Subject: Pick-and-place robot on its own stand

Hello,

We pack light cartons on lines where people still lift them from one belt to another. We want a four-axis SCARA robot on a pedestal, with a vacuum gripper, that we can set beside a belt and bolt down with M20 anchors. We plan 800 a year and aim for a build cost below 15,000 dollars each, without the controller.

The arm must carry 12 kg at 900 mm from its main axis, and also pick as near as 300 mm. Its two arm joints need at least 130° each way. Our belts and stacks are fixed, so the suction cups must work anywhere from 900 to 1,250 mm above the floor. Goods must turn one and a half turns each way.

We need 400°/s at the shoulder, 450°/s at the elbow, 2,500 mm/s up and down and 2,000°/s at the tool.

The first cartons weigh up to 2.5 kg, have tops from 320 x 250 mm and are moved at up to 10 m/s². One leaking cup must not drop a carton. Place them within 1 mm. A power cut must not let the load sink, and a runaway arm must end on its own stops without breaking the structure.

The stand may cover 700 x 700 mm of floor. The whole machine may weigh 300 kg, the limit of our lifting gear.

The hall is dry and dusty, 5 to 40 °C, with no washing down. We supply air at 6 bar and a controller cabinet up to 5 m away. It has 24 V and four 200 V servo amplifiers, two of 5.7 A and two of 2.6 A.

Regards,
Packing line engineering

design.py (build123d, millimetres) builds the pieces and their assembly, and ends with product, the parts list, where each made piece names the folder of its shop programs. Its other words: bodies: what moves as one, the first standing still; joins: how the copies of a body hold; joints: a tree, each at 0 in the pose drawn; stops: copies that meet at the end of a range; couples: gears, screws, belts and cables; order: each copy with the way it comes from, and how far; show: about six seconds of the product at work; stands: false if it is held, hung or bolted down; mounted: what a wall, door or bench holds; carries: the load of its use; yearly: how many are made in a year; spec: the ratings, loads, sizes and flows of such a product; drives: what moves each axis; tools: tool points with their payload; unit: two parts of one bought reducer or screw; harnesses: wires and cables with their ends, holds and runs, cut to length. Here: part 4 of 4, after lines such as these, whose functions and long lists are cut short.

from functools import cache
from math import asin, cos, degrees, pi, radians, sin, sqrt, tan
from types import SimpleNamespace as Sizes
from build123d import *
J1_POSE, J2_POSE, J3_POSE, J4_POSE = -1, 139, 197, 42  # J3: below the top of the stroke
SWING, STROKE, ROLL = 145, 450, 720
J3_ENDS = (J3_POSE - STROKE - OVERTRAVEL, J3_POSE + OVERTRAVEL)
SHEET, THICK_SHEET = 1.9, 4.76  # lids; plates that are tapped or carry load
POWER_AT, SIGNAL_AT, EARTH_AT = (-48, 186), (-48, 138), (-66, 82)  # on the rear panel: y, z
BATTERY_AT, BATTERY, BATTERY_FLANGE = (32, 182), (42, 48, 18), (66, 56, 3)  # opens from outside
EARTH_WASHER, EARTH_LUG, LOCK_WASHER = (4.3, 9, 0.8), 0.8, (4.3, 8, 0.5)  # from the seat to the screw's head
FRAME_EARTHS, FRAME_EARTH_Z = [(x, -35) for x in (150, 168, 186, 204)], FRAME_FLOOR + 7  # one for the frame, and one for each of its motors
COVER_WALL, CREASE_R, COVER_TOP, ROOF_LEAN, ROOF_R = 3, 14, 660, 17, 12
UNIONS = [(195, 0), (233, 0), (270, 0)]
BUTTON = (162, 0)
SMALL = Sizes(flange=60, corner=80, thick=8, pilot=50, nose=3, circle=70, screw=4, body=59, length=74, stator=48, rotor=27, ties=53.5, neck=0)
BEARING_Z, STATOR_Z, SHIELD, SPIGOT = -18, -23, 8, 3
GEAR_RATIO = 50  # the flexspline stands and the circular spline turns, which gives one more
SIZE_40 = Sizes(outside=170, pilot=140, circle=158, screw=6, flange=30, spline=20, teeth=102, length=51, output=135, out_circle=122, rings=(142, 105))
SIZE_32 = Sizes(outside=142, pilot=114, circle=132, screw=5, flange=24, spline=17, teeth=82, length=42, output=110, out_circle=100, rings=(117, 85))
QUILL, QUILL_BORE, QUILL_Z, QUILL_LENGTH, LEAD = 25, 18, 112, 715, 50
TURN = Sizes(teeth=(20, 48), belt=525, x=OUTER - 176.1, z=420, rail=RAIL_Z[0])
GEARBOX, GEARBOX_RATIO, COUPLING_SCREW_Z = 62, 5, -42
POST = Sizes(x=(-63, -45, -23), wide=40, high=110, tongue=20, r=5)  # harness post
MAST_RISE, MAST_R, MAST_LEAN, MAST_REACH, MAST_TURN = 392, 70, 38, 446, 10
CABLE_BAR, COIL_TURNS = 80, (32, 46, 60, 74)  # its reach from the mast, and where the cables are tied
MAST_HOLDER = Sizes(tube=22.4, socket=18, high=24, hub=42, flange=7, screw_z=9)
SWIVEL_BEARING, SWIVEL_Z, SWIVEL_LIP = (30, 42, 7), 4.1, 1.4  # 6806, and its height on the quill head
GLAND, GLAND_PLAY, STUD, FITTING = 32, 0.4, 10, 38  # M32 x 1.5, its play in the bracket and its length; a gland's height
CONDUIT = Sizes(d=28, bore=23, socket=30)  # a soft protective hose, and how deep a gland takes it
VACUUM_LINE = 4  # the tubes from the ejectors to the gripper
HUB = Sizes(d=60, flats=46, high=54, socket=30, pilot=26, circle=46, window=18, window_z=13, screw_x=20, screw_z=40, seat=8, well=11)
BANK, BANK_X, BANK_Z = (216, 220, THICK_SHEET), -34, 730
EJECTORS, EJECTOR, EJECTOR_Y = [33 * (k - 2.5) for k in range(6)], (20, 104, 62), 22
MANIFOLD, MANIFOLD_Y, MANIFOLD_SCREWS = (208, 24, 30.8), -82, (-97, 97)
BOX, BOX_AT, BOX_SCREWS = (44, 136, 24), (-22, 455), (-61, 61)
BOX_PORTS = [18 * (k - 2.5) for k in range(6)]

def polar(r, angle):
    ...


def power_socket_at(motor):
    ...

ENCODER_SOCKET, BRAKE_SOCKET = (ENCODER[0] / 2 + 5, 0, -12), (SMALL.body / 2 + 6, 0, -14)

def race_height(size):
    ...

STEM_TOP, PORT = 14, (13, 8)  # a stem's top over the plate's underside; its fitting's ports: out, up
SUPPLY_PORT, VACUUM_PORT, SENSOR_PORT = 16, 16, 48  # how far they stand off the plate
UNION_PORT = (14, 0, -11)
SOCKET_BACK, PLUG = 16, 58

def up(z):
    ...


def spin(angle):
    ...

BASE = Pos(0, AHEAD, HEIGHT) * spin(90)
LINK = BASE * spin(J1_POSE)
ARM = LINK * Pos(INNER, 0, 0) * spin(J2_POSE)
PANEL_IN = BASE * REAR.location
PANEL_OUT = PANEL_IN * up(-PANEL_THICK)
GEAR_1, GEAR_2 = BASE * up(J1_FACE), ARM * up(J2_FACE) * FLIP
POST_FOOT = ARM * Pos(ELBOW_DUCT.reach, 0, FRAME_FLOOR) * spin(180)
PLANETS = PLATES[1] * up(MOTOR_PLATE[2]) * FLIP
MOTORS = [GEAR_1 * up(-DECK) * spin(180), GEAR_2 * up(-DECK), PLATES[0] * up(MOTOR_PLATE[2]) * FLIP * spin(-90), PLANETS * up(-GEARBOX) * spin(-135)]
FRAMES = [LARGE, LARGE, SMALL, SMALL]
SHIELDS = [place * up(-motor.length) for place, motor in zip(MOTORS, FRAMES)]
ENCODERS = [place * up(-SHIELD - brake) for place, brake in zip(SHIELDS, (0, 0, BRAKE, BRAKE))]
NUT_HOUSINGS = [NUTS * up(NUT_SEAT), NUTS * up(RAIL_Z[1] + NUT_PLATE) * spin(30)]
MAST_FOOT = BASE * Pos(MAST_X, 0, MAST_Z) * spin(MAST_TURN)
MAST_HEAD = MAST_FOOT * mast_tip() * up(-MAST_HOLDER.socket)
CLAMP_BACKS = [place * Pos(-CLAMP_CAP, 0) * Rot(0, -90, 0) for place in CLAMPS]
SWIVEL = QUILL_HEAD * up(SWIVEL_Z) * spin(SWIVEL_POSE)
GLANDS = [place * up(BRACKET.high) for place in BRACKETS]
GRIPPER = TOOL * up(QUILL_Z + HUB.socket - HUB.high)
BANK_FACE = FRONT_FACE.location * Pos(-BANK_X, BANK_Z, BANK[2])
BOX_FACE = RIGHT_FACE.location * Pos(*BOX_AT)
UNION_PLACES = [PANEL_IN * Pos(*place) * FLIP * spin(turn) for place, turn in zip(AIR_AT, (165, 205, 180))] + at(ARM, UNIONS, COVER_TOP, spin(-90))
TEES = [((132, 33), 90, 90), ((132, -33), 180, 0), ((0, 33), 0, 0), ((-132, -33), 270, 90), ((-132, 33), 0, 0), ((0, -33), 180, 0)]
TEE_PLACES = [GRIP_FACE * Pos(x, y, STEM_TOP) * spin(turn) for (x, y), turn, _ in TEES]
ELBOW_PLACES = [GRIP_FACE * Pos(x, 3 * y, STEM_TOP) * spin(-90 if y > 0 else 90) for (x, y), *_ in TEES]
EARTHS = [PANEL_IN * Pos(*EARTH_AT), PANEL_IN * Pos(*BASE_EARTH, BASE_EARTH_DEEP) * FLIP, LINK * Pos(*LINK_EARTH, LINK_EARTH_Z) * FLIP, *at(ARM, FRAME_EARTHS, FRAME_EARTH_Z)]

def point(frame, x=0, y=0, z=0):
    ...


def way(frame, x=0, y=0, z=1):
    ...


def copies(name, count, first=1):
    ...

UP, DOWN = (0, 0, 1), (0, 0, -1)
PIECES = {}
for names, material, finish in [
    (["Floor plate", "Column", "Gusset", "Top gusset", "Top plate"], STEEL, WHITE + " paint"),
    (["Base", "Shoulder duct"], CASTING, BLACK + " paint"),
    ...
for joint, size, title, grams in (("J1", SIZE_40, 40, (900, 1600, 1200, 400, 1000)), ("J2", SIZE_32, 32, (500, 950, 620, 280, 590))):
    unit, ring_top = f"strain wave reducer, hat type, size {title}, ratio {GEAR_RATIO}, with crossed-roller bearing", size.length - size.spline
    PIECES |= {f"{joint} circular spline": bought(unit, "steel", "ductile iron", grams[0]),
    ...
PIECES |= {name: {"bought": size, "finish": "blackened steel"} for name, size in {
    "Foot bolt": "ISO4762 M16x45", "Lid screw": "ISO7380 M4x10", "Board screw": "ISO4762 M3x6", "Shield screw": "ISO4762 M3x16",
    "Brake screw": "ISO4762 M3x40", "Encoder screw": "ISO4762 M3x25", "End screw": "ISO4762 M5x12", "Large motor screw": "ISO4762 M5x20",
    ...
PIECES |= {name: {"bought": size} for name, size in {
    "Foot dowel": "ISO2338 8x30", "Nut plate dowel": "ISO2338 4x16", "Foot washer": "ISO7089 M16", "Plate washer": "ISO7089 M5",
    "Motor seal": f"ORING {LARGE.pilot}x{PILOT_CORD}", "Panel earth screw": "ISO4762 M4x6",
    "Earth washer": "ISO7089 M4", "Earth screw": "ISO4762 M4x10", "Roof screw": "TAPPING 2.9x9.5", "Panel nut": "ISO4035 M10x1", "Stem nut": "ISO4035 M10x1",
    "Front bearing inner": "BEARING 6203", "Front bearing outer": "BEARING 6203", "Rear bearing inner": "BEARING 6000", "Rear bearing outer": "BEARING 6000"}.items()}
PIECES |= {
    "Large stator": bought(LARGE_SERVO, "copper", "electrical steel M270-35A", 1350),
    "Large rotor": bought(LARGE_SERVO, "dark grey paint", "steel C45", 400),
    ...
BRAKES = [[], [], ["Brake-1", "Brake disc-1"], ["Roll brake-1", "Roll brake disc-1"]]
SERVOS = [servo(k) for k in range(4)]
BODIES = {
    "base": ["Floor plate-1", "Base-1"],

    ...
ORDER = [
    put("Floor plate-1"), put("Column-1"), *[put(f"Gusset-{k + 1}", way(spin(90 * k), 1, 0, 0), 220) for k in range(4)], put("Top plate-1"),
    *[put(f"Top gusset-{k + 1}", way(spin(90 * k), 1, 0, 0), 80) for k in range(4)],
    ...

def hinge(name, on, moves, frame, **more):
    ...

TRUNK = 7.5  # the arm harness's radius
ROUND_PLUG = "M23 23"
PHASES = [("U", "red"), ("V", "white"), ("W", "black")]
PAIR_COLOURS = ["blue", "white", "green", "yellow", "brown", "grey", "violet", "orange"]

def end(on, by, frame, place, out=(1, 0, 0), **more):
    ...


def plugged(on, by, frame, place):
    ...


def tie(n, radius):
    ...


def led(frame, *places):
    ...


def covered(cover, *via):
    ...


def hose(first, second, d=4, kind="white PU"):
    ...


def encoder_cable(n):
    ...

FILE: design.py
def encoder_ends(n):
    return {f"board {n}": {"board": "Encoder board-1", "ref": f"J{n + 1}", "keyed": "by its label"},
            f"encoder {n}": plugged(f"Encoder-{n}", "JST PH 6", ENCODERS[n - 1], ENCODER_SOCKET)}


def panel_socket(n, place):
    return end("Rear panel-1", ROUND_PLUG, PANEL_OUT, (*place, SOCKET_BACK), UP, drawn=f"Socket-{n}", keyed="by the insert's coding")


ARM_HARNESS = {
    "name": "Arm", "after": "@rear panel",
    "ends": {"power": panel_socket(1, POWER_AT),
             **{f"earth {n}": end(f"Earth washer-{n}", "ring M4", place, (0, 0, EARTH_WASHER[2]), out, row=way(place))
                for n, (place, out) in enumerate(zip(EARTHS, [(0, 1, 0), (0.3, -1, 0), (1, -0.15, 0), *[(0, -1, 0)] * 4]), 1)},
             **{f"motor {k + 1}": plugged(SERVOS[k].by[0], "Mini-Fit 2x2", MOTORS[k], power_socket_at(FRAMES[k])) for k in range(4)},
             **encoder_ends(2), **encoder_ends(3), **encoder_ends(4),
             **{f"brake {k + 1}": plugged(BRAKES[k][0], "JST XH 2", SHIELDS[k] * up(-SHIELD), BRAKE_SOCKET) for k in (2, 3)},
             "button": end("Release button-1", "JST XH 2", ARM, (*BUTTON, COVER_TOP - 16), DOWN, row=way(ARM, 0, 1, 0), keyed="by its label and the length of its branch"),
             **{f"air {n}": end(f"Air union-{n}", "fitting", place, UNION_PORT) for n, place in enumerate(UNION_PLACES, 1)}},
    "holds": {"panel": tie(1, TRUNK), "shoulder": tie(2, TRUNK), "link in": tie(3, TRUNK), "link out": tie(4, TRUNK), "elbow": tie(5, TRUNK),
              "post": {"tie": "Harness post-1", "at": point(POST_FOOT, POST.x[2] + TRUNK, 0, 90), "along": UP},
              "roll motor": {"by": "tape", "on": "Small motor housing-2", "at": point(ARM, TURN.x, SMALL.body / 2 + 4, 550), "along": way(ARM, 1, 0, 0)}},
    "runs": [covered("ties", "power", 170, *led(PANEL_IN, (-48, 180, 45), (-35, 135, 55), (-16, 125, 25)), "panel"),
             covered("sleeve", "power", 290, *led(PANEL_IN, (-55, 175, 60), (-66, 110, 75), (-55, 60, 100), (-15, 65, 122)), "motor 1"),
             ["power", 135, *led(PANEL_IN, (-60, 178, 38), (-72, 140, 25), (-66, 110, 5)), "earth 1"],
             ["power", 200, *led(PANEL_IN, (-54, 190, 60), (-58, 165, 88), (-62, 130, 62), (-66, 95, 40)), "earth 2"],
             ["link out", 105, *led(LINK, (274, 10, 329), (268, 32, 334)), "earth 3"],
             *[["post", 180, *led(ARM, (180, -14, 522), ((x + 180) / 2, -45, 500), (x, -62, 445)), f"earth {n}"] for n, (x, _) in enumerate(FRAME_EARTHS, 4)],
             *[[f"board {n}", 170, *led(PANEL_IN, (x, 85, 62), (x / 2 - 7, 108, 56), (-14, 135, 18)), "panel"] for n, x in ((2, -13), (3, 8), (4, 29))],
             *[[f"air {n}", length, "panel"] for n, length in enumerate((50, 95, 70), 1)],
             # a spare turn in the base lets the rear panel come out, for battery, board and J1 motor
             covered("braid", "panel", 550, *led(BASE, (-195, -16, 200), (-165, -24, 210), (-130, -26, 195), (-112, -14, 160), (-125, 6, 128), (-155, 14, 132),
                                                 (-170, 12, 170), (-170, 4, 222), (-172, 0, 300), (-172, 0, 372), (-150, 0, 400)), "shoulder"),
             # the wires cross each joint in a braided sleeve, in a whole turn round its axis that opens and closes like a clock spring
             covered("braid", "shoulder", 645, *led(BASE, (-45, -4, 403), (0, 0, 388)),
                     *led(LINK, (32, 30, 352), (-10, 57, 335), (-54, 20, 318), (-44, -37, 302), (10, -57, 295), (55, -32, 298), (105, -8, 312)), "link in"),
             covered("braid", "link in", 61, "link out"),
             covered("braid", "link out", 650, *led(LINK, (330, 4, 326), (400, 25, 322), (450, 45, 318), (482, 18, 306), (466, -14, 284), (450, -46, 258),
                                                    (412, -35, 246), (398, 20, 258)), "elbow"),
             covered("braid", "elbow", 278, *led(ARM, (146, 0, 270), (168, 0, 300), (166, 0, 400)), "post"),
             ["post", 155, *led(ARM, (168, 0, 530), (115, 0, 522)), "motor 2"],
             ["post", 185, *led(ARM, (170, 0, 538), (115, 0, 548)), "encoder 2"],
             covered("spiral", "post", 135, *led(ARM, (190, 12, 536), (235, 33, 550)), "roll motor"),
             ["roll motor", 100, *led(ARM, (325, 60, 542)), "motor 3"],
             ["roll motor", 105, *led(ARM, (328, 54, 570)), "brake 3"],
             ["roll motor", 125, *led(ARM, (305, 45, 560), (335, 56, 592)), "encoder 3"],
             covered("ties", "post", 145, *led(ARM, (178, 20, 545), (188, 55, 570)), "motor 4"),
             ["post", 160, *led(ARM, (184, 12, 565)), "brake 4"],
             ["post", 185, *led(ARM, (182, 10, 580)), "encoder 4"],
             covered("twisted", "post", 215, *led(ARM, (160, 0, 560), (112, 0, 590), (150, 0, 615)), "button"),
             *[["post", 150 + 20 * n, *led(ARM, (172, -12, 545), (x - 45, -55, 590), (x - 5, -50, 640)), f"air {n}"] for n, (x, _) in enumerate(UNIONS, 4)]],
    "wires": [*[[f"J{k + 1}_{phase}", f"power.{3 * k + pin}", f"motor {k + 1}.{pin}", f"{size} flex {colour}", amps]
                for k, (size, amps) in enumerate([("AWG18", 5.7)] * 2 + [("AWG20", 2.6)] * 2) for pin, (phase, colour) in enumerate(PHASES, 1)],
              *[[net, f"power.{2 * n + 6 + pin}", f"brake {n}.{pin}", f"AWG24 flex {colour}", 0.35]
                for n in (3, 4) for pin, (net, colour) in enumerate([("BRAKE+", "yellow"), ("BRAKE-", "blue")], 1)],
              ["+24V", "power.17", "button.1", "AWG24 flex brown", 0.02], ["RELEASE", "power.18", "button.2", "AWG24 flex grey", 0.02],
              *[["PE", f"power.{pin}", to, "AWG18 flex green-yellow"] for pin, to in enumerate(["earth 1.1", "earth 2.1", "earth 3.1", "earth 4.1", "motor 1.4"], 19)],
              *[["PE", f"earth {n + 3}.1", f"motor {n}.4", "AWG18 flex green-yellow"] for n in (2, 3, 4)]],
    "cables": [*[encoder_cable(n) for n in (2, 3, 4)], *[hose(f"air {n}", f"air {n + 3}", kind="blue PU") for n in (1, 2, 3)]]}

PANEL_HARNESSES = [
    {"name": "Signals", "after": "Encoder board-1", "ends": {"socket": panel_socket(2, SIGNAL_AT), "board": {"board": "Encoder board-1", "ref": "J1"}},
     "runs": [covered("twisted", "socket", 145, *led(PANEL_IN, (-48, 125, 45), (-38, 80, 52), (-18, 56, 40)), "board")],
     "wires": [[net, f"socket.{pin}", f"board.{pin}", f"AWG{24 if pin < 3 else 26} {colour}", 0.4 if pin < 3 else 0.02] for pin, (net, colour) in
               enumerate([("+5V_IN", "red"), ("GND", "black"), *zip([f"J{n}_{line}" for n in range(1, 5) for line in ("SD", "SDN")], PAIR_COLOURS), ("SHIELD", "pink")], 1)]},
    {"name": "Battery", "after": "Battery-1",
     "ends": {"battery": end("Battery-1", "lead", PANEL_IN * Pos(*BATTERY_AT), (10, -14, BATTERY[2]), UP, row=way(PANEL_IN, 1, 0, 0), pitch=3),
              "board": {"board": "Encoder board-1", "ref": "J6"}},
     "runs": [["battery", 125, *led(PANEL_IN, (44, 150, 36), (44, 85, 38)), "board"]],
     "wires": [["BATTERY", "battery.1", "board.1", "AWG24 red", 0.01], ["GND", "battery.2", "board.2", "AWG24 black", 0.01]]},
    {"name": "J1 encoder", "after": "@rear panel", "ends": encoder_ends(1), "runs": [["board 1", 320, *led(PANEL_IN, (30, 50, 60), (62, 45, 90), (66, 90, 100), (45, 125, 110), (10, 110, 135)), "encoder 1"]], "cables": [encoder_cable(1)]}]

# Six vacuum lines run unbroken along the top plate, up the mast, through a hanging hose and down the quill to the gripper's tees.
# The glands grip only the hose: the tubes lie loose in it and in the quill, and share J4's twist over these 2.2 m
EJECTOR_TOP, LINES = EJECTOR_Y + EJECTOR[1] / 2, range(1, 7)
# The fitter lays the hose's slack out past the nose, away from the mast
LOOP = [[-150, 155, 2315], [-200, 150, 2250], [-195, 130, 2195], [-205, 75, 2125], [-315, 25, 1970], [-445, 45, 1800],
        [-495, 75, 1815], [-470, 125, 1970], [-475, 160, 2125], [-430, 165, 2170]]


def tee_port(n, feed=True):
    angle = TEES[n - 1][2]
    return end(f"Stem tee-{n}", "fitting", TEE_PLACES[n - 1] * spin(angle if feed else 90 - angle), (PORT[0], 0, PORT[1]))


def jumper(name, first, second, length, cable):
    return {"name": name, "ends": {"a": first, "b": second}, "runs": [["a", length, "b"]], "cables": [cable]}


def connection(name, n, place, cable, r, sides, lead):
    """A cable to the controller: from its plug into a coil of radius r, each turn tied, clear of the inner link's sweep."""
    def arc(side, *angles):
        tied = Pos(point(CLAMP_BACKS[1], 0, -side, THICK_SHEET + cable["d"] / 2))
        return [point(tied * spin(-52) * Rot(90, 0, 0) * Pos(r, 0), *polar(r, angle)) for angle in angles]

    return {"name": name, "holds": {f"turn {k}": {"tie": "Cable bar-1", "at": arc(side, 180)[0], "along": DOWN} for k, side in enumerate(sides, 1)},
            "ends": {"a": end(f"Socket-{n}", ROUND_PLUG, PANEL_OUT, (*place, -PLUG), DOWN, drawn=f"Plug-{n}", keyed="by the insert's coding"),
                     "b": {"by": "open", "at": arc(sides[1], 0)[0], "out": DOWN}},
            "runs": [["a", lead, *arc(sides[0], -30, 20, 70, 120), "turn 1", round(2 * pi * r), *arc(sum(sides) / 2, *range(240, 500, 50)), "turn 2",
                      round(pi * r), *arc(sides[1], 240, 300), "b"]],
            "cables": [{**cable, "from": "a", "to": "b"}]}


HARNESSES = [
    ARM_HARNESS, *PANEL_HARNESSES,
    *[jumper(f"Stem line {n}", tee_port(n, feed=False), end(f"Stem elbow-{n}", "fitting", elbow, (PORT[0], 0, PORT[1])), 40, hose("a", "b"))
      for n, elbow in enumerate(ELBOW_PLACES, 1)],
    {"name": "Pedestal", "after": "Gland nut-1",
     "ends": {**{f"ejector {n}": end(f"Ejector-{n}", "fitting", BANK_FACE, (x, EJECTOR_TOP, VACUUM_PORT), (0, 1, 0)) for n, x in enumerate(EJECTORS, 1)},
              **{f"tee {n}": tee_port(n) for n in LINES},
              "box": end("Distribution box-1", "lead", BOX_FACE, (12, BOX[1] / 2, 10), (0, 1, 0)), "controller": {"by": "open", "at": [120, -312, 1372], "out": [-0.7, 0.65, -0.3]}},
     "holds": {**{f"side {n}": tie(n + 5, 3) for n in (1, 2, 3)}, **{name: tie(n, 8) for n, name in enumerate(("front", "corner", "plate"), 9)},
               **{name: {"by": f"Hose fitting-{n}", "at": point(place, z=FITTING - 8), "along": way(place)} for n, (name, place) in enumerate(zip(("mast", "quill"), GLANDS), 1)},
               "hub": {"at": point(GRIPPER, z=HUB.high), "along": UP, "body": "quill"}},
     "runs": [*[[f"ejector {n}", length, "front"] for n, length in zip(LINES, (175, 152, 138, 134, 141, 158))],
              ["box", 125, "side 1", 96, "side 2", 96, "side 3", 245, [95, 108, 860], [0, 108, 895], "front"],
              covered("ties", "front", 330, [-70, 135, 1020], [-130, 182, 1085], [-150, 172, 1130], "corner"),
              ["corner", 136, "plate"],
              covered("ties", "plate", 1425, [-152, -100, 1138], [-130, -190, 1175], [-112, -222, 1240], [-80, -226, 1305], [-25, -226, 1335], point(MAST_FOOT, z=-15),
                      *led(MAST_FOOT, (0, 0, 20), (0, 0, MAST_RISE), (4, 0, MAST_RISE + 23)), *led(MAST_HEAD, (0, 0, MAST_HOLDER.socket - MAST_REACH), (0, 0, 0)), "mast"),
              # the straight arm at the far end of J1, quill down, takes it all, on inner radii of three hose diameters;
              # more slack is trapped by the cover when the arm is folded
              covered(f"sleeve {CONDUIT.d - 1}", "mast", 1400, *LOOP, "quill"),
              covered("grey braid", "quill", 780, "hub"),
              *[["hub", 155 if n % 3 else 150, *led(GRIPPER, (4 * side, 0, HUB.window_z + 6), (32 * side, 0, HUB.window_z), *[(58 * side, 18 * side, HUB.window_z)] * (n % 3 == 0)), f"tee {n}"]
                for n, side in zip(LINES, (1, 1, 1, -1, -1, -1))],
              ["plate", 520, [-146, -110, 1142], [-124, -205, 1175], [-80, -235, 1235], [40, -255, 1335], "controller"]],
     "cables": [*[hose(f"ejector {n}", f"tee {n}", VACUUM_LINE) for n in LINES], {"kind": "grey control cable 20x0.14", "d": 6, "from": "box", "to": "controller", "amps": 0.6}]},
    *[jumper(f"Ejector air {n}", end("Manifold-1", "fitting", BANK_FACE, (x, MANIFOLD_Y + MANIFOLD[1] / 2, SUPPLY_PORT), (0, 1, 0)),
             end(f"Ejector-{n}", "fitting", BANK_FACE, (x, EJECTOR_TOP - EJECTOR[1], SUPPLY_PORT), (0, -1, 0)), 40, hose("a", "b", 6, "blue PU"))
      for n, x in enumerate(EJECTORS, 1)],
    {"name": "Ejector cables", "holds": {"gather": {"at": [124, 80, 485], "along": [-0.3, 0.7, 0.65]}},
     "ends": {**{f"port {n}": end("Distribution box-1", "M8 5", BOX_FACE, (0, y, BOX[2] + 2), UP, exit=[0, 1, 0], keyed="by its label") for n, y in enumerate(BOX_PORTS, 1)},
              **{f"ejector {n}": end(f"Ejector-{n}", "M8 5", BANK_FACE, (x, EJECTOR_TOP, SENSOR_PORT), (0, 1, 0), keyed="by its label") for n, x in enumerate(EJECTORS, 1)}},
     "runs": [*[[f"port {n}", length, "gather"] for n, length in zip(LINES, (135, 122, 112, 105, 104, 108))],
              *[["gather", 480 + 50 * n, [100, 150 + 15 * n, 620], [95, 140 + 25 * n, 750], [85 - 6 * n, 140 + 22 * n, 860], [BANK_X - x + 8 * n + 15, 152 + 5 * n, 895],
                 f"ejector {n}"] for n, x in enumerate(EJECTORS, 1)]],
     "cables": [{"kind": "grey sensor cable 5x0.25", "d": 5, "from": f"port {n}", "to": f"ejector {n}", "amps": 0.1} for n in LINES]},
    connection("Power cable", 1, POWER_AT, {"kind": "17x0.75 + 6x0.25 screened cable", "d": 13, "amps": 5.7}, 90, COIL_TURNS[:1:-1], 500),
    connection("Signal cable", 2, SIGNAL_AT, {"kind": "2x1.5 + 8x0.14 screened twisted-pair cable", "d": 10, "amps": 0.4}, 97, COIL_TURNS[1::-1], 560),
]

product = {
    "name": "SCARA robot, 12 kg, 900 mm, on a pedestal",
    "yearly": 800,
    "pieces": PIECES,
    "bodies": BODIES,
    "joins": [
        # MAG fillet welds
        ["Column-1", "Floor plate-1", "weld"], ["Top plate-1", "Column-1", "weld"],
        *[[gusset, other, "weld"] for gusset in copies("Gusset", 4) for other in ("Floor plate-1", "Column-1")],
        *[[gusset, other, "weld"] for gusset in copies("Top gusset", 4) for other in ("Top plate-1", "Column-1")],
        *[join for motor in SERVOS for join in motor.joins],
        *[[pin, "Top plate-1", "press"] for pin in copies("Foot dowel", 2)],
        *[[pin, "Outer frame-1", "press"] for pin in copies("Nut plate dowel", 2)],
        ["Eye liner-1", "Shoulder duct-1", "snap"], ["Eye liner-2", "Elbow duct-1", "snap"],
        ["Grommet-1", "Base-1", "snap"], ["Grommet-2", "Outer frame-1", "snap"],
        ["Swivel bearing inner-1", "Quill head-1", "press"], ["Swivel bearing outer-1", "Swivel sleeve-1", "press"],
        ["J1 wall tape-1", "Inner link-1", "glue"], ["J2 wall tape-1", "Inner link-1", "glue"],
        ["Bumper-1", "Stop collar-1", "glue"], ["Bumper-2", "Stop collar-2", "glue"],
        *[[collar, "Quill-1", "clamp"] for collar in [*copies("Stop collar", 2), "Gripper hub-1"]],
    ],
    "joints": [  # beside the pedestal the gripper is raised before it swings or turns
        hinge("J1", "base", "inner link", GEAR_1 * up(race_height(SIZE_40)), range=[-SWING - J1_POSE, SWING - J1_POSE]),
        hinge("J2", "inner link", "outer link", GEAR_2 * up(race_height(SIZE_32)), range=[-SWING - J2_POSE, SWING - J2_POSE]),
        hinge("J4", "outer link", "spline nut", NUT_HOUSINGS[0], range=[-ROLL - J4_POSE, ROLL - J4_POSE]),
        # from bumper to bumper; the controller keeps to the stroke, which leaves the overtravel at each end
        {"name": "J3", "type": "slide", "on": "spline nut", "moves": "quill", "at": point(NUT_HOUSINGS[0]), "axis": UP, "range": list(J3_ENDS)},
        # The swivel is a free ball bearing without seals: its 0.01 N m of drag turns the hose by under 10 degrees. So it has J4's range the other way round
        hinge("swivel", "quill", "swivel", SWIVEL * up(SWIVEL_BEARING[2] / 2), range=[J4_POSE - ROLL, J4_POSE + ROLL]),
        hinge("screw nut", "outer link", "screw nut", NUT_HOUSINGS[1]),
        hinge("J4 pinion", "outer link", "J4 pinion", PLANETS),
        *[hinge(f"J{k + 1} rotor", "outer link" if k else "base", f"J{k + 1} rotor", place * up(BEARING_Z + 6)) for k, place in enumerate(MOTORS)],
    ],
    "stops": [{"joint": "J3", "at": J3_ENDS[1], "between": ["Bumper-1", "Spline nut-1"]},
              {"joint": "J3", "at": J3_ENDS[0], "between": ["Bumper-2", "Screw nut-1"]}],
    "couples": [
        *[{"follows": f"{joint} rotor", "drive": joint, "ratio": ratio, "between": [f"{joint} wave generator-1", f"{joint} circular spline-1"], "unit": True}
          for joint, ratio in (("J1", GEAR_RATIO + 1), ("J2", -GEAR_RATIO - 1))],
        # The screw nut also turns one to one with J4, so that the quill rolls without rising; a couple has one drive
        {"follows": "screw nut", "drive": "J3", "ratio": -360 / LEAD, "between": ["Screw nut-1", "Quill-1"], "unit": True},
        {"follows": "J3 rotor", "drive": "screw nut", "between": ["Lift motor pulley-1", "Screw nut pulley-1"], "belt": "Lift belt-1"},
        {"follows": "J4 pinion", "drive": "J4", "between": ["Roll motor pulley-1", "Spline nut pulley-1"], "belt": "Roll belt-1"},
        {"follows": "J4 rotor", "drive": "J4 pinion", "ratio": GEARBOX_RATIO, "between": ["Sun coupling-1", "Planet carrier-1"], "unit": True},
    ],
    # J1 and J2 are limited by their amplifiers, below what 3.2 N m (9.6 at peak) give through 51 to 1 at 70 % efficiency
    # J3 and J4 by 1.3 N m (3.8 at peak) through their gearing, less a tenth; J4's peak by its belt
    # J1's amplifier also holds its speed to 400 degrees a second, to spare the crush buffers
    "drives": [{"joint": "J1", "by": SERVOS[0].by, "rated": 99, "peak": 281, "speed": 400},
               {"joint": "J2", "by": SERVOS[1].by, "rated": 51, "peak": 127, "speed": 510},
               {"joint": "J3", "by": SERVOS[2].by, "rated": 220, "peak": 640, "speed": 2800, "brake": True, "with": "J4"},
               {"joint": "J4", "by": SERVOS[3].by, "rated": 14, "peak": 24, "speed": 2500, "brake": True}],
    "tools": [{"on": "Gripper hub-1", "at": point(GRIPPER), "payload_kg": 12}],
    "harnesses": HARNESSES,
    "order": ORDER,
    "show": [{"move": {"J3": 190}, "seconds": 0.5},
             {"move": {"J1": 25, "J2": -75, "J4": -70, "swivel": 70}, "seconds": 0.9},
             {"move": {"J3": -180}, "seconds": 0.5},
             {"move": {"J3": 190}, "seconds": 0.5},
             {"move": {"J1": -40, "J2": -195, "J4": 25, "swivel": -25}, "seconds": 1.3},
             {"move": {"J3": -180}, "seconds": 0.5},
             {"move": {"J3": 190}, "seconds": 0.5},
             {"move": {"J1": 0, "J2": 0, "J4": 0, "swivel": 0}, "seconds": 1.2},
             {"move": {"J3": 0}, "seconds": 0.4}],
    "carries": [{"on": ["Gripper hub-1"], "newtons": 120}],
    "stands": False,  # at rest it stands on its floor plate; to run, it is anchored with four M20
    "mounted": ["Floor plate-1"],
    # 53 kg of robot; the pedestal's 173 kg and 8 kg of mast, gripper and ejectors are estimates
    "spec": {"grams": 234000, "volts": 200, "ip": 20,
             "flows": [{"of": "air", "bar": 6, "in": point(UNION_PLACES[0], z=28), "out": point(UNION_PLACES[3], z=28), "bore": 2.5}]},
}
